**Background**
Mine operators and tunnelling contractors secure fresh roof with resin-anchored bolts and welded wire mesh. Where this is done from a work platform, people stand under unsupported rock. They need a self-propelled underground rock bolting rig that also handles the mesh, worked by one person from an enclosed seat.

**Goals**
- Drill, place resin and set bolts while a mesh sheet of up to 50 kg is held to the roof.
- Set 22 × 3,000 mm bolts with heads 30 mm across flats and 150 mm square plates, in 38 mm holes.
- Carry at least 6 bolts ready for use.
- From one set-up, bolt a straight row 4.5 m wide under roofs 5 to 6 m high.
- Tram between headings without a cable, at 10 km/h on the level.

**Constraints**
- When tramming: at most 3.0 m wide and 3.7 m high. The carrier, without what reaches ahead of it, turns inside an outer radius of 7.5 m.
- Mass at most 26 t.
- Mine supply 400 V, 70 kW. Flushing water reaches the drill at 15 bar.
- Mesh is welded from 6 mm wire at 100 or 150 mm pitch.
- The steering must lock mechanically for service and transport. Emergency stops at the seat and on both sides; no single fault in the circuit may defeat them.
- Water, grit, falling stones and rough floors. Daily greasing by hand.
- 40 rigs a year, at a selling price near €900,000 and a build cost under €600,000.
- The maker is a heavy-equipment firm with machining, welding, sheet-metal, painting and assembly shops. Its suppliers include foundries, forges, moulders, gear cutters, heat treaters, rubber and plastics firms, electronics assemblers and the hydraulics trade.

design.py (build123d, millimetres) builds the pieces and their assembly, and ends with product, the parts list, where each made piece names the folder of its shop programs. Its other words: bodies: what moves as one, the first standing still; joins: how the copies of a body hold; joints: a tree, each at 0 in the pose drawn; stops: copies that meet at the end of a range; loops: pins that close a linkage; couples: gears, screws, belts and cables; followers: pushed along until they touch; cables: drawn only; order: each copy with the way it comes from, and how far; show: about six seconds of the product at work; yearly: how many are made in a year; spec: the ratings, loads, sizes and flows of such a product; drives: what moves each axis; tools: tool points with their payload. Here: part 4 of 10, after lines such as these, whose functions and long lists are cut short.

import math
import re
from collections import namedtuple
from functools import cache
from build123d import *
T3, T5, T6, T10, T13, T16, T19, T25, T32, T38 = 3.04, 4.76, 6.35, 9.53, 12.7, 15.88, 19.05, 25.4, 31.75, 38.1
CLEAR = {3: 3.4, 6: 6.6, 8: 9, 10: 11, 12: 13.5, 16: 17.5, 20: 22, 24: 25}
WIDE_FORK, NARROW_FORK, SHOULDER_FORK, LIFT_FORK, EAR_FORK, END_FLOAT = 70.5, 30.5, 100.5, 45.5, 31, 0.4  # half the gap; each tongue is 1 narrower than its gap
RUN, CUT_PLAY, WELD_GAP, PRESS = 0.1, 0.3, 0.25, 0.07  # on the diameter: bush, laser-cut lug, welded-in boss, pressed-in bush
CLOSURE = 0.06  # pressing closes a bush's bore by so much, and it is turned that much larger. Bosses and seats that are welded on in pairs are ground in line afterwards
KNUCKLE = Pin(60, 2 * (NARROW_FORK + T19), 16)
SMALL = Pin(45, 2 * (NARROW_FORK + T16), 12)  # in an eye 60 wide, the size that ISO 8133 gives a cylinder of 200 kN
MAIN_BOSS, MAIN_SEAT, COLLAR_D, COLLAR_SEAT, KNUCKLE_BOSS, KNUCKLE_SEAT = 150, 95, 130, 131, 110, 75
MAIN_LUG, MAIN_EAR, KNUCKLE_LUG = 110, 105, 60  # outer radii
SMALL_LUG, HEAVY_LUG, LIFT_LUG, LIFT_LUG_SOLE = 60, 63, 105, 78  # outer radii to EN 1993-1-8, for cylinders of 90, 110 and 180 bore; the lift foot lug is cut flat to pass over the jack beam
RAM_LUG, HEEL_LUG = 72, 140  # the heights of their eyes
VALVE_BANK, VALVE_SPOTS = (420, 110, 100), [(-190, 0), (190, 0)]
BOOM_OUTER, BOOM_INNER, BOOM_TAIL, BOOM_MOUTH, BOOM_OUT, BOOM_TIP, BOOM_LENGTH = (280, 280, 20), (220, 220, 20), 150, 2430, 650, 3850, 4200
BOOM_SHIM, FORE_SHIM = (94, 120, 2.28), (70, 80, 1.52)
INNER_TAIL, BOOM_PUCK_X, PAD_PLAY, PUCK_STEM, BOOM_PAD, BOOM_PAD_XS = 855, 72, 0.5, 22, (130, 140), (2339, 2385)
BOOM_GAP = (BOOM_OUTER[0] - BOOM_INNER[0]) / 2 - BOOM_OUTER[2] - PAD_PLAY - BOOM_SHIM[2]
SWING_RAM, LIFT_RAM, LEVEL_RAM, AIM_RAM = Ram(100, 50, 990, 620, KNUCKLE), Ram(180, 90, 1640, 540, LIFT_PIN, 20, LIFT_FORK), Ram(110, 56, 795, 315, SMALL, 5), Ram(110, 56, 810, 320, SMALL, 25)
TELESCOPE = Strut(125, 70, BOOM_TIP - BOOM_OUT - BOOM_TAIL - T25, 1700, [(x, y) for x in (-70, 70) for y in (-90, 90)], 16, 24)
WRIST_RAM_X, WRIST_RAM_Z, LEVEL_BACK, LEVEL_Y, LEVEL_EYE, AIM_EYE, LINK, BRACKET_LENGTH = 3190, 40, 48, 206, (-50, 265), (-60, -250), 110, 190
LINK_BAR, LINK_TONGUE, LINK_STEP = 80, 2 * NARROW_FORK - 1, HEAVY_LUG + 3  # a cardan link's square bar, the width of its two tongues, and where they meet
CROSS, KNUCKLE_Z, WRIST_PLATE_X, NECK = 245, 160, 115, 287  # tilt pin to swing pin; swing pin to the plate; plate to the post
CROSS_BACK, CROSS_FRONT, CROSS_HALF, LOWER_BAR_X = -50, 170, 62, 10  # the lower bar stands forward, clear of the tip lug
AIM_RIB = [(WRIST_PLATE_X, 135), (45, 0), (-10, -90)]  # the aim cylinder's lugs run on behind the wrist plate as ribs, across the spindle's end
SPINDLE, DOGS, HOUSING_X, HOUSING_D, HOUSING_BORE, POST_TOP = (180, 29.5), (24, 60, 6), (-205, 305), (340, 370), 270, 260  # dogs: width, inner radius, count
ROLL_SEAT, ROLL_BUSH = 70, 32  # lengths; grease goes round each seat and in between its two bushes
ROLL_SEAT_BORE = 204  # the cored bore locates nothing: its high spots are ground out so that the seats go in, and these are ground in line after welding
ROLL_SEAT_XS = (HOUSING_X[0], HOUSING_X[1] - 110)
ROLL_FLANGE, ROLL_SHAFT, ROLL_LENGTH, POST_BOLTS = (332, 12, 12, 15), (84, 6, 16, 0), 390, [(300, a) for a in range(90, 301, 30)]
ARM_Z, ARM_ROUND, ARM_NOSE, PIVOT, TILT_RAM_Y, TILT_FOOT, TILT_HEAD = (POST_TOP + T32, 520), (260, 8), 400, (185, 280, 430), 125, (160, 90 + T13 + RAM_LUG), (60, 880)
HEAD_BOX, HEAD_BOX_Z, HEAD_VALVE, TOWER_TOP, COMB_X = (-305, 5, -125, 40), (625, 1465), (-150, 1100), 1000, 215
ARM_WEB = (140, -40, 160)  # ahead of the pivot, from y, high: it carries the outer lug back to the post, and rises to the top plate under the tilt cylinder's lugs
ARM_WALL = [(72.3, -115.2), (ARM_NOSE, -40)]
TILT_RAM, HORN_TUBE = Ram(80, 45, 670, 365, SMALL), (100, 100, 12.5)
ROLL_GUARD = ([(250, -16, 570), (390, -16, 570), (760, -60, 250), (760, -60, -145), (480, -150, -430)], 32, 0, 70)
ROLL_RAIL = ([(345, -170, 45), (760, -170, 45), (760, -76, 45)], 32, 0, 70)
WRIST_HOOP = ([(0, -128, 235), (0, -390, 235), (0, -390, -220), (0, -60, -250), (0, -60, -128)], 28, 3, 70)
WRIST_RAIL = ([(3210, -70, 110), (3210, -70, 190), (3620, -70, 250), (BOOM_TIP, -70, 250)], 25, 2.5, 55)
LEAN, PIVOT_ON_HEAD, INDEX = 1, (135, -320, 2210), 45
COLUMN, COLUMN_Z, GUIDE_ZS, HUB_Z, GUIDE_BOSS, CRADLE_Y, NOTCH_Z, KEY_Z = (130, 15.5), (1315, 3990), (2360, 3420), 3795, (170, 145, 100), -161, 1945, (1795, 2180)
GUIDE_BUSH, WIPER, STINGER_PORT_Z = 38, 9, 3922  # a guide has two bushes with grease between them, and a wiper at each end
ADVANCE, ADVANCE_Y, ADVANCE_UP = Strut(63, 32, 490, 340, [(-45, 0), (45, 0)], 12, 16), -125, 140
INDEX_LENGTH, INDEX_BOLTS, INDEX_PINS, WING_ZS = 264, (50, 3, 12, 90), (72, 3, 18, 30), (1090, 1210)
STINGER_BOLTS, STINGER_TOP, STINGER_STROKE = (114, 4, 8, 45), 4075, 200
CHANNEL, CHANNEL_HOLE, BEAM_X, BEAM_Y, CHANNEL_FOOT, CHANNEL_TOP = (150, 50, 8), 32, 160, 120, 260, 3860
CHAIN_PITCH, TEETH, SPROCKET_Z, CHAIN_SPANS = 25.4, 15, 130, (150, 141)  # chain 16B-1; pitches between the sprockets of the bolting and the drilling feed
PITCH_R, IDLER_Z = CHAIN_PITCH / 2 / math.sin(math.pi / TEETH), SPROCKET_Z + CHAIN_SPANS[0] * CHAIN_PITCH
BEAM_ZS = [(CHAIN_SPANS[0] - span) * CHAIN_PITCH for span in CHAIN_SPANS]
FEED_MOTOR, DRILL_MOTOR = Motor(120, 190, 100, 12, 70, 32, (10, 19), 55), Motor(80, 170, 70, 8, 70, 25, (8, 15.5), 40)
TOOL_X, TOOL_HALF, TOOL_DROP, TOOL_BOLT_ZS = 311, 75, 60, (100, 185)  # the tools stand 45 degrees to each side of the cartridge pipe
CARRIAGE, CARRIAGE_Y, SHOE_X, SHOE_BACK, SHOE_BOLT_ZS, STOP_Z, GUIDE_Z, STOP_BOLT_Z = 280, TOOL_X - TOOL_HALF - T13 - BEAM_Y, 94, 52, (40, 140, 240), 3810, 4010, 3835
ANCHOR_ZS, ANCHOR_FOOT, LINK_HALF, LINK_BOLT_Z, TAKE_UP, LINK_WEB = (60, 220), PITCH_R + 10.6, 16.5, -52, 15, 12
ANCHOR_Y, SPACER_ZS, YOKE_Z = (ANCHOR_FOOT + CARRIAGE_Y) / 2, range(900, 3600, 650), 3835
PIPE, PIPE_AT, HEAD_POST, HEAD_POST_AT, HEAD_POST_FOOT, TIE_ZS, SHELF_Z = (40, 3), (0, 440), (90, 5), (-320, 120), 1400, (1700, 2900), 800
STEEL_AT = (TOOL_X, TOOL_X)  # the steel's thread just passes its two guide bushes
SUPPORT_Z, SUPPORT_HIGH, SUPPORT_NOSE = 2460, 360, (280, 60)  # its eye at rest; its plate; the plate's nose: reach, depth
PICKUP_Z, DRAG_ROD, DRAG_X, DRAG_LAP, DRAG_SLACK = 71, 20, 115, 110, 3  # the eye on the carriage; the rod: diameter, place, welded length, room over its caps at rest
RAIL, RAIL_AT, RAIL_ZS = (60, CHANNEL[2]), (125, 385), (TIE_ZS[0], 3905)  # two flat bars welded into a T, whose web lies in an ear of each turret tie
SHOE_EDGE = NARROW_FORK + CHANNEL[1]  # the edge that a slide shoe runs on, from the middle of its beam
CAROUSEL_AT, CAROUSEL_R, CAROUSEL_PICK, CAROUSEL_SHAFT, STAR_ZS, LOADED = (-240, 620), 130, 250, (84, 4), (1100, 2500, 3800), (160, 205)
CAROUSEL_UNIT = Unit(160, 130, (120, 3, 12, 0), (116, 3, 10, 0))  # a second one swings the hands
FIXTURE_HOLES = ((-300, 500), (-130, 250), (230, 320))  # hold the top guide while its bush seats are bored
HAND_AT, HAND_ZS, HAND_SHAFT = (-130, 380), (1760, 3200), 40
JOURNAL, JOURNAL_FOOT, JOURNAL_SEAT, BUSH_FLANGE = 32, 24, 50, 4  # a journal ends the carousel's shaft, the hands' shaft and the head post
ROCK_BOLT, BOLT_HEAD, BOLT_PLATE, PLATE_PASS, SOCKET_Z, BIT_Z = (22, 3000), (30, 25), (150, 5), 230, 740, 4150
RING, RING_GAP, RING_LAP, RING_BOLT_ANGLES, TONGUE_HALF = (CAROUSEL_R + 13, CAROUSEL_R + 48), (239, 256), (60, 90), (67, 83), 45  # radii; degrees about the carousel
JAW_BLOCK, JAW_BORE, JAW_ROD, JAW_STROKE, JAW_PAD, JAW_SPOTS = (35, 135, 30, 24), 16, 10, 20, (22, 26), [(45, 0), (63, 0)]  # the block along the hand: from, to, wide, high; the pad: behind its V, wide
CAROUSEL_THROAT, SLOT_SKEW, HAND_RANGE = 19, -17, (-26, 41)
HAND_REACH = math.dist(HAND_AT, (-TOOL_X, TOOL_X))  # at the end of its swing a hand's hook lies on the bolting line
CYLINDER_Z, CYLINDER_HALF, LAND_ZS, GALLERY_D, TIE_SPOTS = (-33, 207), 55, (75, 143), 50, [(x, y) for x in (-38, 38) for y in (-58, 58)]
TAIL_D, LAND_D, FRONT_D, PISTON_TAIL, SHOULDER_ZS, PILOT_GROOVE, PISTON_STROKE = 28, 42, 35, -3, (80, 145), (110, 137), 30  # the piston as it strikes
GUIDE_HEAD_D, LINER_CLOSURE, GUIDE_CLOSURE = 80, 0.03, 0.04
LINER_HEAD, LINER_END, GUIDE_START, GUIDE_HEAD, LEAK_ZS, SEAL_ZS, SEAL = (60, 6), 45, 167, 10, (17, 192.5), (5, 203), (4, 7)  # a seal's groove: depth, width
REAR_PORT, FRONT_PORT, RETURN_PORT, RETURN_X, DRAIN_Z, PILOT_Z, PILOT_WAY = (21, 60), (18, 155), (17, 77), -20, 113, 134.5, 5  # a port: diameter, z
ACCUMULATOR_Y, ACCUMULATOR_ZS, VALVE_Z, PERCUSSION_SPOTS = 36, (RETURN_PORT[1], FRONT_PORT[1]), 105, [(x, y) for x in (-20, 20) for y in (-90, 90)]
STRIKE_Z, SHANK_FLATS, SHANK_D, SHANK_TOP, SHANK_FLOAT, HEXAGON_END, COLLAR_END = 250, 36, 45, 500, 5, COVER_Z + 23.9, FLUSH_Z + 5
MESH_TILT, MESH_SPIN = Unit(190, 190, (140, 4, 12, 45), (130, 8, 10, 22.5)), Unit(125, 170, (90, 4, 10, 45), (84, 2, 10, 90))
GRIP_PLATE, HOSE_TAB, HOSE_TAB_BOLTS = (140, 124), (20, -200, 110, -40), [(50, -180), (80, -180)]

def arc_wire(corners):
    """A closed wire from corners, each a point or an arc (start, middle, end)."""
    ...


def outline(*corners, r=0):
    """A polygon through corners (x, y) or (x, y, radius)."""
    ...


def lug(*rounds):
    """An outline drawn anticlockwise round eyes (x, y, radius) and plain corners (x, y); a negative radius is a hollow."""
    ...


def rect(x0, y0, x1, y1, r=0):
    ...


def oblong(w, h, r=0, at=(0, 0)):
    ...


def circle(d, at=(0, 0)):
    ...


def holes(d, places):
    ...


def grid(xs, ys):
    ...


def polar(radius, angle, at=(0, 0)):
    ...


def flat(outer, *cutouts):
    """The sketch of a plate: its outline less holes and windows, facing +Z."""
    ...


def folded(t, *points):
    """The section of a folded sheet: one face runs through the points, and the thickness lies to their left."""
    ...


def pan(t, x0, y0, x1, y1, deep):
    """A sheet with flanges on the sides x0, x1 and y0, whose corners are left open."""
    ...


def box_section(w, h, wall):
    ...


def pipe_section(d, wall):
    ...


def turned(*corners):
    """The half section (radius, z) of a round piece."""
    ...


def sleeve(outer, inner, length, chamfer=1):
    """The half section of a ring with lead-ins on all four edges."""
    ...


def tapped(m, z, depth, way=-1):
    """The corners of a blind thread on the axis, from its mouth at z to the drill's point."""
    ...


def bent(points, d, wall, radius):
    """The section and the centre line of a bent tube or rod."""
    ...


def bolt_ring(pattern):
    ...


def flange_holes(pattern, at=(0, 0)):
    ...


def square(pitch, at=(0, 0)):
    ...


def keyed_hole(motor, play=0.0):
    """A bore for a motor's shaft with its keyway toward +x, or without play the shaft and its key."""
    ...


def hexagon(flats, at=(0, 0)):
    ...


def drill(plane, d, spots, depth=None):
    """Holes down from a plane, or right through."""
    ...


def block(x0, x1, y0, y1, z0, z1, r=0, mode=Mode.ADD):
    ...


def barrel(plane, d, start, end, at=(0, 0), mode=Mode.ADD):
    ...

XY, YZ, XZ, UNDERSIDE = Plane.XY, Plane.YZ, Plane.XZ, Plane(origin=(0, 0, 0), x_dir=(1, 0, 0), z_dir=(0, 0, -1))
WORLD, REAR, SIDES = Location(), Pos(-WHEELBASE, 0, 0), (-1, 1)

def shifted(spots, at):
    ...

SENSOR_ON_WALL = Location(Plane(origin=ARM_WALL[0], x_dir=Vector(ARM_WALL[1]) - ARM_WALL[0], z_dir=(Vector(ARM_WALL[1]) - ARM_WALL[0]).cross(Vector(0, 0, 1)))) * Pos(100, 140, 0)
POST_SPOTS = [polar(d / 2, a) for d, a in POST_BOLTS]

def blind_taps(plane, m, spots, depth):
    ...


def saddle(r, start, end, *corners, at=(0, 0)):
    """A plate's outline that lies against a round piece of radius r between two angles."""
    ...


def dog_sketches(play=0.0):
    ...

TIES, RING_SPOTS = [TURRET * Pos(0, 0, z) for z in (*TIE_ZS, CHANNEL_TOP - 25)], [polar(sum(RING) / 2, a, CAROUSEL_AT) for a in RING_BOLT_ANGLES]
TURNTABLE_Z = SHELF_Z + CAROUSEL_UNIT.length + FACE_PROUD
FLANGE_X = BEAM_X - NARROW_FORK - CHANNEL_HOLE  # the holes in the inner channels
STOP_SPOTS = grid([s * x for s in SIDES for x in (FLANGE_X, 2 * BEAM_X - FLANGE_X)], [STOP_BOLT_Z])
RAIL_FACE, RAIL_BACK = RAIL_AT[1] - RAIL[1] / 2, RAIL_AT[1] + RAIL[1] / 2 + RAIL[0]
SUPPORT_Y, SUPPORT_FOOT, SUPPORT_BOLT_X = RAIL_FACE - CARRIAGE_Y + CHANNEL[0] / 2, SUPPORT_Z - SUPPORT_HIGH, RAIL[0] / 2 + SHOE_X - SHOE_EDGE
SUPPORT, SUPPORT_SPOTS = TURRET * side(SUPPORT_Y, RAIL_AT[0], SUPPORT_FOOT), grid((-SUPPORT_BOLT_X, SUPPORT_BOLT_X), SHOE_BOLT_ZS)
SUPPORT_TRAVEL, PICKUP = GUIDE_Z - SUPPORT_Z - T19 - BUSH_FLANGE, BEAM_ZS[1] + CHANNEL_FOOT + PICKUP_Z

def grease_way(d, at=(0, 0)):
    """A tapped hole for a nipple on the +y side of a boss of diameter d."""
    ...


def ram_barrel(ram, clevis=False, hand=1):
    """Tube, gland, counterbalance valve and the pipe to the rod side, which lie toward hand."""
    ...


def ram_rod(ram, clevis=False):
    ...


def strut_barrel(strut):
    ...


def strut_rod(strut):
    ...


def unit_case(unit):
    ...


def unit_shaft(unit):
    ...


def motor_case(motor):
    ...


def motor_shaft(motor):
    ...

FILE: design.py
def make_boom_pad():
    # the tips of two bolts keep it in its place
    with BuildPart() as part:
        extrude(flat(oblong(*BOOM_PAD), holes(16.5, [(x - sum(BOOM_PAD_XS) / 2, 0) for x in BOOM_PAD_XS]), circle(7)), BOOM_GAP)
    return part.part

def shim(size, peg, xs, stem=()):
    """A pad's bolts pass through it; one that also serves a puck has a hole for its stem."""
    with BuildPart() as part:
        extrude(flat(oblong(*size[:2], size[1] / 4), *stem, holes(peg + 0.5, [(x - sum(xs) / 2, 0) for x in xs])), size[2])
    return part.part


@cache
def make_boom_shim():
    return shim(BOOM_SHIM, 16, BOOM_PAD_XS, [circle(PUCK_STEM + 0.5)])


def make_tip_plate():
    with BuildPart() as part:
        extrude(flat(outline((-128, -128), (128, -128), (128, 150), (100, 275), (-128, 275), r=12), circle(CLEAR[TELESCOPE.end])), T25)
    return part.part


def make_tip_lug():
    with BuildPart() as part:
        back = BOOM_TIP + T25 - BOOM_LENGTH
        extrude(flat(lug((0, 0, MAIN_LUG), (-200, 215), (back, 270), (back, -125)), circle(COLLAR_SEAT)), T25)
    return part.part


@cache
def make_bracket_plate():
    with BuildPart() as part:
        extrude(flat(rect(0, -BOOM_INNER[1] / 2, BRACKET_LENGTH, BOOM_INNER[1] / 2)), T25)
    return part.part


def make_level_gusset():
    # one above and one below the tube lead the cylinder's 200 kN into its walls
    with BuildPart() as part:
        back = WRIST_RAM_X - LEVEL_BACK - T25
        extrude(flat(outline((back, -40), (3400, -40), (3400, 100), (3240, 145), (3175, LEVEL_Y + 55), (back + T25, BOOM_INNER[0] / 2 + BRACKET_LENGTH), (back, BOOM_INNER[0] / 2 + BRACKET_LENGTH), r=10)), T19)
    return part.part


@cache
def make_heel_lug():
    # at the heels of the level and aim cylinders, and at the head of the mesh arm's shoulder cylinder
    with BuildPart() as part:
        toe, back = WRIST_RAM_Z + BOOM_INNER[1] / 2, WRIST_RAM_Z - BOOM_INNER[1] / 2
        extrude(flat(lug((0, 0, HEAVY_LUG), (HEAVY_LUG, 58), (toe, HEEL_LUG), (back, HEEL_LUG)), circle(SMALL.d + CUT_PLAY)), T16)
    return part.part


def make_cardan_link():
    # lets the side cylinder follow the wrist both ways
    with BuildPart() as part:
        tongue, half = LINK_TONGUE / 2, LINK_BAR / 2
        block(-half, LINK_STEP, -half, half, -tongue, tongue)
        block(LINK_STEP, LINK + half, -tongue, tongue, -half, half)
        drill(XY, SMALL.d + RUN, [(0, 0)])
        drill(XZ, SMALL.d + RUN, [(LINK, 0)])
    return part.part


def make_wrist_hoop():
    with BuildPart() as part:
        sweep(*bent(*WRIST_HOOP))
    return part.part


def make_wrist_rail():
    with BuildPart() as part:
        sweep(*bent(*WRIST_RAIL))
    return part.part


def make_swing_barrel():
    return ram_barrel(SWING_RAM)


def make_swing_rod():
    return ram_rod(SWING_RAM)


def make_lift_barrel():
    return ram_barrel(LIFT_RAM)


def make_lift_rod():
    return ram_rod(LIFT_RAM)


def make_telescope_barrel():
    return strut_barrel(TELESCOPE)


def make_telescope_rod():
    return strut_rod(TELESCOPE)


def make_level_barrel():
    return ram_barrel(LEVEL_RAM, hand=-1)


def make_level_rod():
    return ram_rod(LEVEL_RAM)


def make_aim_barrel():
    return ram_barrel(AIM_RAM, True, -1)


def make_aim_rod():
    return ram_rod(AIM_RAM, True)


# ---------------------------------------------------------------- wrist and roll unit


def make_cross_ear():
    with BuildPart() as part:
        top = KNUCKLE_Z - T38 / 2
        extrude(flat(lug((0, 0, MAIN_EAR), (CROSS_BACK, -top), (CROSS_FRONT, -top), (CROSS_FRONT, top), (CROSS_BACK, top)), circle(MAIN_BOSS + WELD_GAP)), T38)
    return part.part


def make_cross_tongue():
    with BuildPart() as part:
        extrude(flat(lug((CROSS, 0, 85), (40, CROSS_HALF), (CROSS_BACK, CROSS_HALF), (CROSS_BACK, -CROSS_HALF), (40, -CROSS_HALF)), circle(KNUCKLE_BOSS + WELD_GAP, (CROSS, 0))), T38)
    return part.part


def make_cross_bar():
    with BuildPart() as part:
        extrude(flat(rect(0, -CROSS_HALF, CROSS_FRONT, LEVEL_Y + 55, 10)), T38)
    return part.part


def make_level_eye_lug():
    # reaches down to the lower bar, so that the two bars bend and don't twist
    with BuildPart() as part:
        near, far = KNUCKLE_Z + T38 / 2, KNUCKLE_Z + 1.5 * T38
        extrude(flat(lug((*LEVEL_EYE, HEAVY_LUG), (0, far), (CROSS_FRONT, far), (CROSS_FRONT, near - WELD_GAP), (0, near - WELD_GAP), (50, -near), (CROSS_FRONT, -near), (CROSS_FRONT, 110),
                         (195, 150), (195, 230), (70, 310)), circle(SMALL.d + CUT_PLAY, LEVEL_EYE)), T16)
    return part.part


def make_wrist_plate():
    with BuildPart() as part:
        extrude(flat(oblong(340, 2 * (KNUCKLE_Z + 65), 40), circle(SPINDLE[0] + WELD_GAP)), T25)
    return part.part


def make_wrist_lug():
    with BuildPart() as part:
        extrude(flat(lug((0, 0, KNUCKLE_LUG), (WRIST_PLATE_X, -135), (WRIST_PLATE_X, 135)), circle(KNUCKLE.d + CUT_PLAY)), T19)
    return part.part


def make_aim_eye_lug():
    with BuildPart() as part:
        extrude(flat(lug((*AIM_EYE, HEAVY_LUG), (WRIST_PLATE_X, -215), *AIM_RIB), circle(SMALL.d + CUT_PLAY, AIM_EYE)), T16)
    return part.part


def make_spindle():
    # cold-drawn tube, ground outside, and welded into the wrist plate from behind
    with BuildPart() as part:
        extrude(pipe_section(*SPINDLE), NECK + HOUSING_X[1])
    return part.part


def make_spindle_end():
    with BuildPart() as part:
        extrude(flat(circle(SPINDLE[0] - 14), flange_holes(ROLL_SHAFT)), T25)
        extrude(dog_sketches(CUT_PLAY), T25, mode=Mode.SUBTRACT)
    return part.part


def make_roll_spacer():
    with BuildPart() as part:
        revolve(sleeve(275, SPINDLE[0] + 0.5, NECK + HOUSING_X[0] - 0.5, 3), Axis.Z)
    return part.part


@cache
def make_roll_seat():
    outer, inner = (HOUSING_BORE - WELD_GAP) / 2, ROLL_SEAT_BORE / 2
    with BuildPart() as part:
        revolve(turned((inner + 1, 0), (outer - 1, 0), (outer, 1), *groove(outer, ROLL_SEAT / 2, -2, 8), (outer, ROLL_SEAT - 1), (outer - 1, ROLL_SEAT), (inner + 1, ROLL_SEAT), (inner, ROLL_SEAT - 1), (inner, 1)), Axis.Z)
        drill(XZ.offset(-outer), 5, [(0, ROLL_SEAT / 2)], -outer)
    return part.part


def make_roll_bush():
    with BuildPart() as part:
        revolve(sleeve(ROLL_SEAT_BORE + PRESS, SPINDLE[0] + 2 * RUN + CLOSURE, ROLL_BUSH), Axis.Z)
    return part.part


def housing_outside(stock=0):
    """The roll housing's barrel and post; stock is left on its three faces."""
    (back, front), (r, wide) = HOUSING_X, (d / 2 for d in HOUSING_D)
    with BuildPart() as part:
        revolve(flat(outline((back - stock, 0), (back - stock, r), (130, r, 60), (190, wide, 60), (front + stock, wide), (front + stock, 0))), Axis.X)
        revolve(turned((0, 0), (150, 0), (150, 195, 25), (170, 220, 15), (170, POST_TOP + stock), (0, POST_TOP + stock)), Axis.Z)
        fillet([e for e in part.edges() if e.geom_type == GeomType.BSPLINE], 6)
    return part.part


def housing_core(past=10, stock=0):
    with BuildPart() as part:
        barrel(YZ, HOUSING_BORE - 2 * stock, HOUSING_X[0] - past, HOUSING_X[1] + past)
        barrel(XY, 240, 0, POST_TOP + past)
    return part.part


def make_roll_housing():
    with BuildPart() as part:
        add(housing_outside())
        add(housing_core(), mode=Mode.SUBTRACT)
        blind_taps(YZ.offset(HOUSING_X[1]), ROLL_FLANGE[2], bolt_ring(ROLL_FLANGE), 27)
        blind_taps(XY.offset(POST_TOP), 16, POST_SPOTS, 28)
        for x, d in zip(ROLL_SEAT_XS, HOUSING_D):
            grease_way(d, (x + ROLL_SEAT / 2, 0))
    return part.part


def make_roll_actuator():
    with BuildPart() as part:
        revolve(turned((90.2, 0), (185, 0), (185, 22), (139, 22), (139, ROLL_LENGTH - 40), (143, ROLL_LENGTH - 36), (143, ROLL_LENGTH - 4), (137, ROLL_LENGTH), (0, ROLL_LENGTH), (0, 340), (90.2, 340)), Axis.Z)
        block(-50, 50, 120, 185, 170, 350, 6)
        block(-130, 60, -150, -120, 100, 350, 6)
        drill(XY.offset(22), CLEAR[ROLL_FLANGE[2]], bolt_ring(ROLL_FLANGE), 22)
    return part.part


def make_roll_shaft():
    with BuildPart() as part:
        barrel(XY, 180, 0, 339.8)
        extrude(dog_sketches(), -24)
        drill(UNDERSIDE, ROLL_SHAFT[2], bolt_ring(ROLL_SHAFT), 32)
    return part.part


def make_hose_comb():
    with BuildPart() as part:
        r = HOUSING_D[1] / 2
        extrude(flat(saddle(r, -60, -130, (-240, -230), (-240, -590), (-40, -590), (-40, -260)), rect(-215, -560, -65, -260, 15)), T13)
    return part.part


def make_arm_base():
    with BuildPart() as part:
        far = PIVOT[1] + WIDE_FORK + T25 + 10
        extrude(flat(lug((0, 0, 172), (ARM_NOSE + 10, -55), (ARM_NOSE + 10, 190), (PIVOT[0] + ARM_WEB[0] + T25 + 10, far), (PIVOT[0] - 90, far)), holes(CLEAR[16], POST_SPOTS), circle(180)), T32)
    return part.part


@cache
def make_arm_web():
    with BuildPart() as part:
        (_, start, high), top = ARM_WEB, ARM_Z[1] - ARM_Z[0]
        near, far = (PIVOT[1] + s * (WIDE_FORK + T25) for s in SIDES)
        extrude(flat(outline((start, 0), (far, 0), (far, high), (near + T25, high), (near, top), (start, top))), T25)
    return part.part


def make_arm_round():
    with BuildPart() as part:
        extrude(pipe_section(*ARM_ROUND), ARM_Z[1] - ARM_Z[0])
    return part.part


def make_arm_wall():
    with BuildPart() as part:
        extrude(folded(T6, *ARM_WALL, (ARM_NOSE, PIVOT[1] - WIDE_FORK - T25)), ARM_Z[1] - ARM_Z[0])
        drill(Plane(SENSOR_ON_WALL).offset(1), CLEAR[8], [(0, 0)], 10)
    return part.part


def make_arm_top():
    with BuildPart() as part:
        near = PIVOT[1] - WIDE_FORK - T25
        extrude(flat(lug((0, 0, 132), (ARM_NOSE, -42), (ARM_NOSE, near), (PIVOT[0] + 100, near), (PIVOT[0] + 100, 60), (125, 60))), T13)
    return part.part


def make_pivot_lug():
    with BuildPart() as part:
        foot = PIVOT[2] - ARM_Z[0]
        extrude(flat(lug((0, 0, MAIN_LUG), (ARM_WEB[0], foot - ARM_WEB[2]), (ARM_WEB[0], foot), (-80, foot)), circle(COLLAR_SEAT)), T25)
    return part.part


@cache
def make_ram_lug():
    with BuildPart() as part:
        extrude(flat(lug((0, 0, SMALL_LUG), (52, RAM_LUG), (-80, RAM_LUG)), circle(SMALL.d + CUT_PLAY)), T16)
    return part.part


def make_tower():
    with BuildPart() as part:
        high = TOWER_TOP - ARM_Z[1] - T13
        extrude(folded(T6, (95, 0), (ARM_NOSE, 0), (ARM_NOSE, 66)), high)
        extrude(XZ * flat(outline((94, 0), (135, high + 1), (94, high + 1))), 20, both=True, mode=Mode.SUBTRACT)
    return part.part


def make_head_box_back():
    with BuildPart() as part:
        x0, x1 = HEAD_BOX[:2]
        foot = ARM_Z[1] + T13
        extrude(flat(outline((x0, HEAD_BOX_Z[0]), (-115, foot), (x1 + 60, foot), (x1 + 60, HEAD_BOX_Z[1] + 40), (x1, HEAD_BOX_Z[1] + 40), (x1, HEAD_BOX_Z[1]), (x0, HEAD_BOX_Z[1])), holes(CLEAR[10], grid([HEAD_VALVE[0]], [HEAD_VALVE[1] + x for x, _ in VALVE_SPOTS]))), T6)
    return part.part


def make_head_box_post():
    with BuildPart() as part:
        extrude(flat(rect(0, 0, 40, HEAD_BOX_Z[1] - HEAD_BOX_Z[0] - 20), holes(8, grid([20], (60, 410, 760)))), T10)
    return part.part


@cache
def make_head_box_cover():
    # drawn on its front, with y down from its foot
    x0, x1, front, back = HEAD_BOX
    high, deep = HEAD_BOX_Z[1] - HEAD_BOX_Z[0], back - T6 - front
    with BuildPart() as part:
        pan(T3, x0, -high - T3, x1, 0, deep)
        drill(YZ, CLEAR[8], grid((-70, -420, -770), [deep - 20]))
    return part.part


def make_roll_guard():
    with BuildPart() as part:
        sweep(*bent(*ROLL_GUARD))
    return part.part


def make_roll_rail():
    with BuildPart() as part:
        sweep(*bent(*ROLL_RAIL))
    return part.part


def make_angle_sensor():
    with BuildPart() as part:
        extrude(flat(oblong(85, 75, 8)), 40)
        drill(UNDERSIDE, 8, [(0, 0)], 18)
    return part.part


def make_tilt_barrel():
    return ram_barrel(TILT_RAM, hand=-1)


def make_tilt_rod():
    return ram_rod(TILT_RAM)


# ---------------------------------------------------------------- cradle and column


def make_cradle_back():
    with BuildPart() as part:
        x, _, z = PIVOT_ON_HEAD
        top = GUIDE_ZS[1] + GUIDE_BOSS[2]
        extrude(flat(outline((-130, NOTCH_Z), (130, NOTCH_Z), (260, z - 80), (260, z + 1000), (130, z + 1140), (130, top), (-130, top), r=15), circle(115, (x, z)), oblong(150, 420, 60, (0, 2900))), T25)
    return part.part


def make_pivot_ear():
    with BuildPart() as part:
        extrude(flat(lug((0, 0, MAIN_EAR), (105, 150), (-105, 150)), circle(MAIN_BOSS + WELD_GAP)), T19)
    return part.part


def make_cradle_gusset():
    with BuildPart() as part:
        # one on each side of the horn takes the tilt cylinder's force down to the pivot
        back = CRADLE_Y - T25 - PIVOT_ON_HEAD[1]
        extrude(flat(rect(-55, 150 + T25, back, TILT_HEAD[1] + RAM_LUG + HORN_TUBE[1])), T13)
    return part.part


@cache
def make_cradle_horn():
    with BuildPart() as part:
        extrude(box_section(*HORN_TUBE), CRADLE_Y - T25 - PIVOT_ON_HEAD[1] + PIVOT[1] - TILT_RAM_Y + 55)
    return part.part


def make_guide_saddle():
    with BuildPart() as part:
        extrude(flat(saddle(GUIDE_BOSS[0] / 2, -30, -150, (-120, CRADLE_Y), (120, CRADLE_Y))), T19)
    return part.part


@cache
def make_guide_boss():
    with BuildPart() as part:
        revolve(sleeve(*GUIDE_BOSS), Axis.Z)
        grease_way(GUIDE_BOSS[0], (0, GUIDE_BOSS[2] / 2))
    return part.part


@cache
def make_guide_bush():
    with BuildPart() as part:
        revolve(sleeve(GUIDE_BOSS[1] + PRESS, COLUMN[0] + 2 * RUN, GUIDE_BUSH), Axis.Z)
    return part.part


@cache
def make_wiper():
    r, seat = COLUMN[0] / 2, GUIDE_BOSS[1] / 2 + 0.04
    with BuildPart() as part:
        revolve(turned((r + 1, 0), (seat, 0), (seat, WIPER), (r + 3, WIPER), (r + 1, WIPER + 3), (r - 0.3, WIPER + 3)), Axis.Z)
    return part.part


def make_key_guide():
    with BuildPart() as part:
        half, front = T25 / 2 + 0.2, -COLUMN[0] / 2 - 3
        extrude(flat(outline((-100, CRADLE_Y), (100, CRADLE_Y), (60, front), (half, front), (half, -94), (-half, -94), (-half, front), (-60, front)), circle(CLEAR[ADVANCE.end], (0, ADVANCE_Y))), T19)
    return part.part


def make_column():
    with BuildPart() as part:
        extrude(pipe_section(*COLUMN), COLUMN_Z[1] - COLUMN_Z[0])
        blind_taps(XY.offset(COLUMN_Z[1] - COLUMN_Z[0]), STINGER_BOLTS[2], bolt_ring(STINGER_BOLTS), 18)
        # the stinger's hose goes in here
        drill(XZ.offset(COLUMN[0] / 2), 25, [(0, STINGER_PORT_Z - COLUMN_Z[0])], COLUMN[0] / 2)
    return part.part


def make_column_key():
    with BuildPart() as part:
        extrude(flat(oblong(T25, 26)), KEY_Z[1] - KEY_Z[0])
    return part.part


def make_column_foot():
    with BuildPart() as part:
        extrude(flat(lug((0, 0, COLUMN[0] / 2 + 8), (-45, ADVANCE_Y, 28), (45, ADVANCE_Y, 28)), *[holes(p[2], bolt_ring(p)) for p in (INDEX_BOLTS, INDEX_PINS)], holes(CLEAR[ADVANCE.m], shifted(ADVANCE.spots, (0, ADVANCE_Y)))), T19)
    return part.part


def make_advance_barrel():
    return strut_barrel(ADVANCE)


def make_advance_rod():
    return strut_rod(ADVANCE)


def make_index_actuator():
    with BuildPart() as part:
        back = BEAM_Y - CHANNEL[0] / 2
        barrel(XY, 140, 10, INDEX_LENGTH - 12)
        block(-FLANGE_X - 18, FLANGE_X + 18, back - 15, back, 35, INDEX_LENGTH - 50)
        drill(XY, 80 + 2 * RUN, [(0, 0)])
        drill(XZ, CLEAR[12], grid((-FLANGE_X, FLANGE_X), [z - COLUMN_Z[0] + T19 + INDEX_LENGTH for z in WING_ZS]))
    return part.part


def make_index_shaft():
    with BuildPart() as part:
        barrel(XY, 80, 0, INDEX_LENGTH)
        barrel(XY, 96, 0, 9.8)
        barrel(XY, 96, INDEX_LENGTH - 11.8, INDEX_LENGTH)
        extrude([XY.offset(INDEX_LENGTH) * flat(c) for c in holes(INDEX_PINS[2] - RUN, bolt_ring(INDEX_PINS))], 16)
        drill(XY, CLEAR[INDEX_BOLTS[2]], bolt_ring(INDEX_BOLTS))
    return part.part


def make_stinger_barrel():
    with BuildPart() as part:
        revolve(turned((0, -330), (48, -330), (48, 0), (COLUMN[0] / 2, 0), (COLUMN[0] / 2, 12), (28.05, 12), (28.05, -70), (35, -70), (35, -110 - STINGER_STROKE), (0, -110 - STINGER_STROKE)), Axis.Z)
        drill(XY.offset(12), CLEAR[STINGER_BOLTS[2]], bolt_ring(STINGER_BOLTS), 12)
    return part.part


def make_stinger_rod():
    with BuildPart() as part:
        barrel(XY, 56, -110 - STINGER_STROKE, STINGER_TOP - COLUMN_Z[1])
        barrel(XY, 70 - RUN, -110 - STINGER_STROKE, -70 - STINGER_STROKE)
        drill(XY.offset(STINGER_TOP - COLUMN_Z[1]), 20, [(0, 0)], 40)
    return part.part


def make_stinger_cap():
    with BuildPart() as part:
        revolve(turned((68, -125), (75, -125), (77, -123), (77, -30), (85, -22), (85, 38), (83, 40), (11, 40), (11, 0), (68, 0)), Axis.Z)
    return part.part


def make_stinger_pad():
    with BuildPart() as part:
        revolve(turned((0, -70), (10, -70), (10, 0), (86, 0), (86, 40), (70, 55), (0, 55)), Axis.Z)
    return part.part


# ---------------------------------------------------------------- turret and feeds


def channel(foot):
    depth, flange, wall = CHANNEL
    half = [(depth / 2, 0), (depth / 2, flange), (depth / 2 - wall, flange), (depth / 2 - wall, wall)]
    with BuildPart() as part:
        extrude(XY.offset(foot) * flat(outline(*half, *[(-x, y) for x, y in half[::-1]])), CHANNEL_TOP - foot)
        drill(YZ, CLEAR[12], grid([CHANNEL_HOLE], (*WING_ZS, STOP_BOLT_Z)))
    return part.part


def tie_outline(r, *front):
    """A plate between the two inner channels, which lies round the column."""
    web, back = BEAM_X - NARROW_FORK - CHANNEL[2], BEAM_Y - CHANNEL[0] / 2 + CHANNEL[2]
    angle = math.degrees(math.asin(back / r))
    return saddle(r, 180 - angle, angle, (web, back), (web, 150), *front, (-web, 150), (-web, back))


def ring_arc(r, start, end):
    return [Vector(polar(r, a, CAROUSEL_AT)) for a in (start, (start + end) / 2, end)]


def sprocket(bore):
    teeth = [polar(r, 360 * k / TEETH + a) for k in range(TEETH) for r, a in ((PITCH_R - 8, -4), (PITCH_R - 8, 4), (PITCH_R + 6, 10), (PITCH_R + 6, 14))]
    with BuildPart() as part:
        extrude(flat(outline(*teeth)), 7.5, both=True)
        barrel(XY, 2 * PITCH_R - 21, -14, 14)
        barrel(XY, 70, 0.5 - NARROW_FORK, NARROW_FORK - 0.5)
        extrude(flat(bore), 40, both=True, mode=Mode.SUBTRACT)
    return part.part


def chain(span):
    """Side plates as two bands and the rollers of the straight runs."""
    long = span * CHAIN_PITCH
    band = flat(lug((0, 0, PITCH_R + 10.5), (0, long, PITCH_R + 10.5)), lug((0, 0, PITCH_R - 10.5), (0, long, PITCH_R - 10.5)))
    with BuildPart() as part:
        extrude([XY.offset(z) * band for z in (-13.5, 8.5)], 5)
        extrude([flat(hexagon(15, (s * PITCH_R, k * CHAIN_PITCH))) for k in range(2, span - 1) for s in SIDES], 8.5, both=True)
    return part.part


@cache
def make_bolting_channel():
    return channel(CHANNEL_FOOT + BEAM_ZS[0])


@cache
def make_drilling_channel():
    return channel(CHANNEL_FOOT + BEAM_ZS[1])


def make_turret_tie():
    with BuildPart() as part:
        start, end = RING_GAP[1] - 360, RING_LAP[1]
        web, root = RAIL_AT[0] - RAIL[1] / 2, RAIL_BACK - RAIL[0] / 2
        ear = [(TONGUE_HALF, root), (web, root), (web, RAIL_BACK), (web + 2 * RAIL[1], RAIL_BACK), (web + 2 * RAIL[1], 480)]
        tongue = [(TONGUE_HALF, 150), *ear, (TONGUE_HALF, 480), ring_arc(RING[1], 20, end), ring_arc(RING[0], end, start), ring_arc(RING[1], start, -65), (-TONGUE_HALF, 410), (-TONGUE_HALF, 150)]
        extrude(flat(tie_outline(GUIDE_BOSS[0] / 2, *tongue), circle(PIPE[0] + 1, PIPE_AT), holes(10, RING_SPOTS)), T13)
    return part.part


@cache
def make_carousel_gate():
    with BuildPart() as part:
        extrude(flat(arc_wire([ring_arc(RING[1], RING_LAP[0], RING_GAP[0]), ring_arc(RING[0], RING_GAP[0], RING_LAP[0])]), holes(CLEAR[10], RING_SPOTS)), T13)
    return part.part


def make_turret_shelf():
    with BuildPart() as part:
        x, y = CAROUSEL_AT
        tongue = [(45, 150), (45, 480), (x + 75, y + 90), (x - 85, y + 90), (x - 85, y - 90), (-195, 420), (-195, 315), (-45, 250), (-45, 150)]
        spots = [(CAROUSEL_UNIT.base, CAROUSEL_AT, 90), (CAROUSEL_UNIT.base, HAND_AT, 0)]
        extrude(flat(tie_outline(GUIDE_BOSS[0] / 2 + 8, *tongue), circle(PIPE[0] + WELD_GAP, PIPE_AT), *[flange_holes((*base[:3], turn), at) for base, at, turn in spots]), T19)
    return part.part


def make_idler_cheek():
    with BuildPart() as part:
        extrude(flat(outline((-75, CHANNEL_TOP - IDLER_Z), (75, CHANNEL_TOP - IDLER_Z), (75, 65), (-75, 65, 30)), circle(SMALL.d + CUT_PLAY)), T16)
    return part.part


def make_beam_end():
    with BuildPart() as part:
        extrude(flat(outline((-90, -75), (-NARROW_FORK, -75), (-NARROW_FORK, 80), (NARROW_FORK, 80), (NARROW_FORK, -75), (90, -75), (90, 98), (-90, 98))), T10)
    return part.part


@cache
def make_beam_spacer():
    # ties a feed's two channels together, between the runs of the chain
    with BuildPart() as part:
        extrude(flat(oblong(2 * NARROW_FORK, 150)), T13)
    return part.part


def make_motor_cheek():
    with BuildPart() as part:
        extrude(flat(rect(-75, T10 - SPROCKET_Z, 75, CHANNEL_FOOT - T10 - SPROCKET_Z), circle(FEED_MOTOR.pilot + CUT_PLAY), holes(FEED_MOTOR.m, square(FEED_MOTOR.pitch))), T13)
    return part.part


def make_feed_foot():
    with BuildPart() as part:
        extrude(flat(rect(-70, -75, 270, 110, 20)), T10)
    return part.part


def make_bolting_guard():
    with BuildPart() as part:
        extrude(flat(rect(-70, 0, 270, 200, 20), [oblong(170, 22, 10, (170, z)) for z in (50, 100, 150)]), T10)
    return part.part


def make_drilling_guard():
    with BuildPart() as part:
        extrude(flat(rect(-70, 0, 460, 250, 30), rect(110, 30, 190, 220, 15), rect(235, 30, 430, 220, 15)), T10)
    return part.part


def make_cartridge_pipe():
    with BuildPart() as part:
        extrude(pipe_section(*PIPE), BIT_Z - 20)
    return part.part


def make_head_post():
    with BuildPart() as part:
        extrude(pipe_section(*HEAD_POST), GUIDE_Z - JOURNAL_FOOT - HEAD_POST_FOOT)
    return part.part

def make_head_post_foot():
    with BuildPart() as part:
        web = -BEAM_X - NARROW_FORK - CHANNEL[2]
        extrude(flat(saddle(HEAD_POST[0] / 2, 60, -60, (web, 62), (web, 160), at=HEAD_POST_AT)), T13)
    return part.part


def make_head_post_cap():
    with BuildPart() as part:
        revolve(turned((17, 0), (68, 0), (70, 2), (70, 22), (55, 32), (20, 32), (20, 24), (8.75, 24), (8.75, 10), (17, 10)), Axis.Z)
    return part.part


def make_feed_stop():
    notch = TONGUE_HALF + 2
    with BuildPart() as part:
        extrude(flat(outline((-250, STOP_Z), (-notch, STOP_Z), (-notch, CHANNEL_TOP - 10), (notch, CHANNEL_TOP - 10), (notch, STOP_Z), (250, STOP_Z), (250, GUIDE_Z), (-250, GUIDE_Z)), holes(CLEAR[12], STOP_SPOTS)), T13)
    return part.part


def make_top_guide():
    with BuildPart() as part:
        front = BEAM_Y + CHANNEL[0] / 2
        extrude(flat(lug((250, front), (TOOL_X, TOOL_X, 75), (*CAROUSEL_AT, 70), (-TOOL_X, TOOL_X, PLATE_PASS / 2 + 35), (*HEAD_POST_AT, 70), (-245, front)), circle(PLATE_PASS, (-TOOL_X, TOOL_X)),
                     circle(PIPE[0] + 1, PIPE_AT), holes(JOURNAL_SEAT, (CAROUSEL_AT, HAND_AT, STEEL_AT)), circle(JOURNAL + CUT_PLAY, HEAD_POST_AT), oblong(200, 110, 40, (80, 300)),
                     holes(CLEAR[6], FIXTURE_HOLES)), T19)
    return part.part


@cache
def make_carriage_plate():
    with BuildPart() as part:
        x = TOOL_X - BEAM_X
        extrude(flat(outline((-106, 0), (x + 230, 0), (x + 230, 70), (x + 110, 90), (x + 70, 220), (106, CARRIAGE), (-106, CARRIAGE), r=10), holes(10, grid((-SHOE_X, SHOE_X), SHOE_BOLT_ZS)),
                     holes(CLEAR[16], grid([x], [z - TOOL_DROP for z in TOOL_BOLT_ZS]))), T13)
    return part.part


@cache
def make_chain_anchor():
    low, high = ANCHOR_ZS
    with BuildPart() as part:
        extrude(flat(rect(ANCHOR_FOOT, low, CARRIAGE_Y, high), holes(CLEAR[12], grid([ANCHOR_Y], (low - LINK_BOLT_Z, high + LINK_BOLT_Z)))), T25)
        for z, out in zip(ANCHOR_ZS, SIDES):
            blind_taps(Plane(origin=(ANCHOR_Y, z, T25 / 2), z_dir=(0, out, 0)), 12, [(0, 0)], 19 + TAKE_UP)
    return part.part


@cache
def make_chain_link():
    top = TAKE_UP + LINK_WEB
    with BuildPart() as part:
        block(-LINK_HALF, LINK_HALF, PITCH_R - 9, CARRIAGE_Y - 0.3, LINK_BOLT_Z - 16, top)
        block(-13.7, 13.7, 0, ANCHOR_FOOT, LINK_BOLT_Z - 16, top, mode=Mode.SUBTRACT)
        block(-T25 / 2, T25 / 2, 0, CARRIAGE_Y, LINK_BOLT_Z - 16, TAKE_UP, mode=Mode.SUBTRACT)
        extrude(YZ * flat(oblong(CLEAR[12], CLEAR[12] + TAKE_UP, 6.7, (ANCHOR_Y, LINK_BOLT_Z + TAKE_UP / 2))), LINK_HALF, both=True, mode=Mode.SUBTRACT)
        drill(XY, CLEAR[12], [(0, ANCHOR_Y)])
    return part.part


@cache
def make_slide_shoe():
    with BuildPart() as part:
        edge, face = SHOE_EDGE + 0.3, CHANNEL[0] / 2
        extrude(flat(outline((58, SHOE_BACK), (106, SHOE_BACK), (106, CARRIAGE_Y), (58, CARRIAGE_Y), (58, face + 0.2), (edge, face + 0.2), (edge, face - CHANNEL[2] - 0.2), (58, face - CHANNEL[2] - 0.2))), CARRIAGE)
        drill(XZ, CLEAR[10], grid([SHOE_X], SHOE_BOLT_ZS))
    return part.part


@cache
def make_shoe_strap():
    with BuildPart() as part:
        extrude(flat(oblong(24, CARRIAGE - 40, 4, (0, CARRIAGE / 2)), holes(CLEAR[10], grid([0], SHOE_BOLT_ZS))), T3)
    return part.part


def make_support_rail():
    with BuildPart() as part:
        extrude(flat(oblong(*RAIL)), RAIL_ZS[1] - RAIL_ZS[0])
    return part.part


def make_steel_support():
    # its nose reaches over the drill's flushing head, and carries the eye with the steel's bush
    with BuildPart() as part:
        back, front, nose, chin = -SUPPORT_BOLT_X - 15, SUPPORT_BOLT_X + 15, SUPPORT_NOSE[0] - RAIL_AT[0], SUPPORT_HIGH - SUPPORT_NOSE[1]
        extrude(flat(outline((back, 0), (front, 0), (front, chin - 60, 30), (nose, chin), (nose, SUPPORT_HIGH), (back, SUPPORT_HIGH, 40), r=3), holes(10, SUPPORT_SPOTS)), T19)
    return part.part


def make_drag_rod():
    with BuildPart() as part:
        extrude(flat(circle(DRAG_ROD)), round(SUPPORT_FOOT + DRAG_LAP - PICKUP, -1))
        blind_taps(UNDERSIDE, SMALL.bolt, [(0, 0)], 30)
    return part.part


def make_drive_sprocket():
    return sprocket(keyed_hole(FEED_MOTOR, RUN))


def make_idler_sprocket():
    return sprocket(circle(SMALL.d + RUN))


def make_bolting_chain():
    return chain(CHAIN_SPANS[0])


def make_drilling_chain():
    return chain(CHAIN_SPANS[1])


@cache
def make_feed_motor():
    return motor_case(FEED_MOTOR)


@cache
def make_feed_motor_shaft():
    return motor_shaft(FEED_MOTOR)


def make_bolt_driver():
    with BuildPart() as part:
        extrude(XY.offset(-90) * flat(oblong(2 * TOOL_HALF, 2 * TOOL_HALF, 14)), 410)
        block(-68, 68, -68, 68, 320, 400, 14)
        block(-74, 74, -72, 72, 400, 520, 14)
        extrude([YZ.offset(-TOOL_HALF) * flat(oblong(40, 170, 8, (y, 150))) for y in (-28, 28)], 14, mode=Mode.SUBTRACT)
        drill(XY.offset(520), 60 + RUN, [(0, 0)], 150)
        drill(XZ.offset(TOOL_HALF), 16, grid([0], TOOL_BOLT_ZS), 30)
    return part.part


def make_driver_socket():
    with BuildPart() as part:
        revolve(turned((0, 370.2), (30, 370.2), (30, 521), (38, 521), (38, SOCKET_Z), (0, SOCKET_Z)), Axis.Z)
        extrude(XY.offset(SOCKET_Z) * flat(hexagon(BOLT_HEAD[0] + 0.4)), -BOLT_HEAD[1], mode=Mode.SUBTRACT)
    return part.part


@cache
def make_rock_bolt():
    with BuildPart() as part:
        extrude(flat(hexagon(BOLT_HEAD[0])), BOLT_HEAD[1])
        extrude(flat(circle(ROCK_BOLT[0])), ROCK_BOLT[1])
    return part.part


@cache
def make_bolt_plate():
    with BuildPart() as part:
        extrude(flat(oblong(BOLT_PLATE[0], BOLT_PLATE[0], 6), circle(ROCK_BOLT[0] + 1)), BOLT_PLATE[1])
    return part.part


# ---------------------------------------------------------------- carousel and bolt hands


def star_sketch(pocket, throat):
    r, lip, tip = pocket / 2, throat / 2, CAROUSEL_R + 24
    neck = CAROUSEL_R + math.sqrt(r * r - lip * lip)
    slot = ([(tip, -r - 14)], [(tip - 4, -r)], [(neck, -lip), (CAROUSEL_R - r, 0), (neck, lip)], [(tip - 4, r)], [(tip, r + 14)])
    centre = Vector(CAROUSEL_R, 0)
    slot = [*([centre + (Vector(p) - centre).rotate(Axis.Z, SLOT_SKEW) for p in c] for c in slot), [polar(tip - 32, 22.5)]]
    return flat(arc_wire([[Vector(p).rotate(Axis.Z, 45 * k) for p in c] for k in range(8) for c in slot]), circle(CAROUSEL_SHAFT[0] + WELD_GAP))


def make_carousel_floor():
    with BuildPart() as part:
        extrude(flat(circle(2 * CAROUSEL_R + 44), flange_holes(CAROUSEL_UNIT.out)), T10)
    return part.part


def make_carousel_shaft():
    with BuildPart() as part:
        extrude(pipe_section(*CAROUSEL_SHAFT), GUIDE_Z - 25 - TURNTABLE_Z - T10)
    return part.part


def make_carousel_star():
    with BuildPart() as part:
        extrude(star_sketch(ROCK_BOLT[0] + 0.4, ROCK_BOLT[0] + 0.4), T10)
    return part.part


def make_carousel_grip():
    # its lips close behind the bolts and hold them, whichever way up the head is, until the hands push them out
    with BuildPart() as part:
        extrude(star_sketch(ROCK_BOLT[0] - 0.6, CAROUSEL_THROAT), 10)
    return part.part


@cache
def make_journal():
    r, top = CAROUSEL_SHAFT[0] / 2, JOURNAL_FOOT + 28
    with BuildPart() as part:
        revolve(turned((0, 0), (r - 1, 0), (r, 1), (r, JOURNAL_FOOT - 1), (r - 1, JOURNAL_FOOT), (JOURNAL / 2, JOURNAL_FOOT), (JOURNAL / 2, top - 2), (JOURNAL / 2 - 2, top), *tapped(16, top, 38)), Axis.Z)
    return part.part


def flanged_bush(d):
    bore, seat = d / 2, (JOURNAL_SEAT + PRESS) / 2
    return turned((bore + 1, 0), (seat - 1, 0), (seat, 1), (seat, T19), (seat + 5, T19), (seat + 5, T19 + BUSH_FLANGE), (bore, T19 + BUSH_FLANGE), (bore, 1))


@cache
def make_journal_bush():
    with BuildPart() as part:
        revolve(flanged_bush(JOURNAL + CUT_PLAY), Axis.Z)
    return part.part


@cache
def make_hand_flange():
    # drilled for the motor of the bolt hands and for that of the mesh gripper
    with BuildPart() as part:
        extrude(flat(oblong(*GRIP_PLATE, 20), flange_holes(CAROUSEL_UNIT.out), flange_holes(MESH_SPIN.out)), T10)
    return part.part


def make_hand_shaft():
    with BuildPart() as part:
        extrude(flat(circle(HAND_SHAFT)), GUIDE_Z - JOURNAL_FOOT - 1 - TURNTABLE_Z - T10)
    return part.part


def make_bolt_hand():
    with BuildPart() as part:
        r, x, half = ROCK_BOLT[0] / 2 + 0.2, HAND_REACH, JAW_BLOCK[2] / 2
        hook = [[Vector(x + r + 3, half)], [Vector(x + r, 8)], [Vector(x + r, 0), Vector(x, -r), Vector(x - r, 0)], [Vector(x - r, 8)], [Vector(x - r - 3, half)]]
        extrude(flat(arc_wire([[Vector(0, 32), Vector(-32, 0), Vector(0, -32)], [Vector(x, -26), Vector(x + 18.4, -18.4), Vector(x + 26, 0)], [Vector(x + 22, half)], *hook, [Vector(50, half)]]),
                     circle(HAND_SHAFT + WELD_GAP), holes(CLEAR[8], JAW_SPOTS)), T13)
    return part.part


def make_jaw_cylinder():
    with BuildPart() as part:
        (back, front, wide, high), floor = JAW_BLOCK, JAW_SPOTS[1][0] + 10
        block(back, front, -wide / 2, wide / 2, 0, high, 2)
        barrel(YZ, JAW_BORE, floor, floor + 10 + JAW_STROKE + 2, (0, high / 2), Mode.SUBTRACT)
        barrel(YZ, JAW_ROD + RUN, floor, front, (0, high / 2), Mode.SUBTRACT)
        drill(UNDERSIDE, 8, JAW_SPOTS, 16)
    return part.part


@cache
def make_hand_jaw():
    with BuildPart() as part:
        floor, axis, half = JAW_SPOTS[1][0] + 10, (0, JAW_BLOCK[3] / 2), JAW_PAD[1] / 2
        apex = HAND_REACH - JAW_STROKE - (ROCK_BOLT[0] / 2 + 0.1) * math.sqrt(2)
        barrel(YZ, JAW_BORE - RUN, floor, floor + 10, axis)
        barrel(YZ, JAW_ROD, floor, apex - 5, axis)
        extrude(XY.offset(0.3) * flat(outline((apex - JAW_PAD[0], -half), (apex + half, -half), (apex, 0, 3), (apex + half, half), (apex - JAW_PAD[0], half))), JAW_BLOCK[3] - 0.6)
    return part.part


def make_carousel_motor():
    return unit_case(CAROUSEL_UNIT)


def make_carousel_motor_shaft():
    return unit_shaft(CAROUSEL_UNIT)


# ---------------------------------------------------------------- rock drill


def make_drill_back_cover():
    # the room behind the piston breathes through its middle hole
    with BuildPart() as part:
        extrude(flat(oblong(2 * CYLINDER_HALF, 2 * TOOL_HALF, 6), holes(CLEAR[12], TIE_SPOTS), circle(9)), T19)
    return part.part


@cache
def make_drill_cylinder():
    back, front = CYLINDER_Z
    inner, outer = Plane(origin=(-CYLINDER_HALF, 0, 0), x_dir=(0, -1, 0), z_dir=(-1, 0, 0)), Plane(origin=(0, TOOL_HALF, 0), x_dir=(-1, 0, 0), z_dir=(0, 1, 0))
    with BuildPart() as part:
        block(-CYLINDER_HALF, CYLINDER_HALF, -TOOL_HALF, TOOL_HALF, back, front)
        drill(XY, LAND_D, [(0, 0)])
        for start, end in zip((back, LAND_ZS[1]), (LAND_ZS[0], front)):
            barrel(XY, GALLERY_D, start, end, mode=Mode.SUBTRACT)
        barrel(XY, LINER_HEAD[0] + 0.5, back, back + LINER_HEAD[1], mode=Mode.SUBTRACT)
        drill(XY, CLEAR[12], TIE_SPOTS)
        blind_taps(XZ.offset(TOOL_HALF), 16, grid([0], TOOL_BOLT_ZS), 30)
        # under the valve: its bolts, the ports to the two galleries, the return, and the small ways for drain, pilot and leakage
        blind_taps(outer, 8, shifted(PERCUSSION_SPOTS, (0, VALVE_Z)), 14)
        for d, z in (REAR_PORT, FRONT_PORT):
            drill(outer, d, [(0, z)], TOOL_HALF)
        drill(outer, RETURN_PORT[0], [(-RETURN_X, RETURN_PORT[1])], TOOL_HALF - ACCUMULATOR_Y + 8)
        drill(outer, PILOT_WAY, grid([0], (DRAIN_Z, PILOT_Z, *LEAK_ZS)), TOOL_HALF)
        # an accumulator on the return and one on the pressure
        blind_taps(inner, 20, grid([-ACCUMULATOR_Y], ACCUMULATOR_ZS), 18)
        for z, x in zip(ACCUMULATOR_ZS, (RETURN_X, 0)):
            drill(inner, 14, [(-ACCUMULATOR_Y, z)], CYLINDER_HALF + x)
    return part.part


def groove(r, z, depth, width):
    """The corners of a groove on radius r, toward +z; a negative width runs toward -z."""
    return [(r, z - width / 2), (r + depth, z - width / 2), (r + depth, z + width / 2), (r, z + width / 2)]


@cache
def make_drill_liner():
    bore, seat, head, back = (TAIL_D + LINER_CLOSURE) / 2, (GALLERY_D + 0.05) / 2, LINER_HEAD[0] / 2, CYLINDER_Z[0]
    with BuildPart() as part:
        revolve(turned((bore + 1, back), (head, back), (head, back + LINER_HEAD[1]), (seat, back + LINER_HEAD[1]), *groove(seat, LEAK_ZS[0], -2, 5), (seat, LINER_END - 1), (seat - 0.5, LINER_END),
                       (bore + 0.5, LINER_END), (bore, LINER_END - 0.5), *groove(bore, LEAK_ZS[0], 2, -5), *groove(bore, SEAL_ZS[0], SEAL[0] - LINER_CLOSURE / 2, -SEAL[1]), (bore, back + 1)), Axis.Z)
        drill(XZ, 4, [(0, LEAK_ZS[0])])
    return part.part


@cache
def make_piston_guide():
    # its head is the pilot of the gear case, whose shoulder keeps it in
    bore, seat, head, face = (FRONT_D + GUIDE_CLOSURE) / 2, (GALLERY_D + 0.05) / 2, (GUIDE_HEAD_D - 0.05) / 2, CYLINDER_Z[1]
    with BuildPart() as part:
        revolve(turned((bore + 1, GUIDE_START), (seat - 0.5, GUIDE_START), (seat, GUIDE_START + 1), *groove(seat, LEAK_ZS[1], -2, 5), (seat, face), (head, face), (head, face + GUIDE_HEAD - 1),
                       (head - 1, face + GUIDE_HEAD), (bore + 0.5, face + GUIDE_HEAD), (bore, face + GUIDE_HEAD - 0.5), *groove(bore, SEAL_ZS[1], SEAL[0] - GUIDE_CLOSURE / 2, -SEAL[1]), *groove(bore, LEAK_ZS[1], 2, -5),
                       (bore, GUIDE_START + 1)), Axis.Z)
        drill(XZ, 4, [(0, LEAK_ZS[1])])
    return part.part


@cache
def make_drill_piston():
    tail, land, front = ((d - 0.05) / 2 for d in (TAIL_D, LAND_D, FRONT_D))
    (back, ahead), middle, long = SHOULDER_ZS, sum(PILOT_GROOVE) / 2, PILOT_GROOVE[1] - PILOT_GROOVE[0]
    with BuildPart() as part:
        revolve(turned((0, PISTON_TAIL), (tail - 1, PISTON_TAIL), (tail, PISTON_TAIL + 3), (tail, back), (land, back), *groove(land, middle, -2, long), (land, ahead), (front, ahead),
                       (front, STRIKE_Z - 4), (front - 1.5, STRIKE_Z), (0, STRIKE_Z)), Axis.Z)
    return part.part


@cache
def make_rod_seal(d):
    # a U-cup with its lips toward +z
    r, deep, half = d / 2, SEAL[0], SEAL[1] / 2
    with BuildPart() as part:
        revolve(turned((r + 0.1, -half), (r + deep, -half), (r + deep + 0.3, half - 0.7), (r + deep - 1.2, half - 0.7), (r + deep / 2, 0), (r + 1.2, half - 0.7), (r - 0.3, half - 0.7)), Axis.Z)
    return part.part
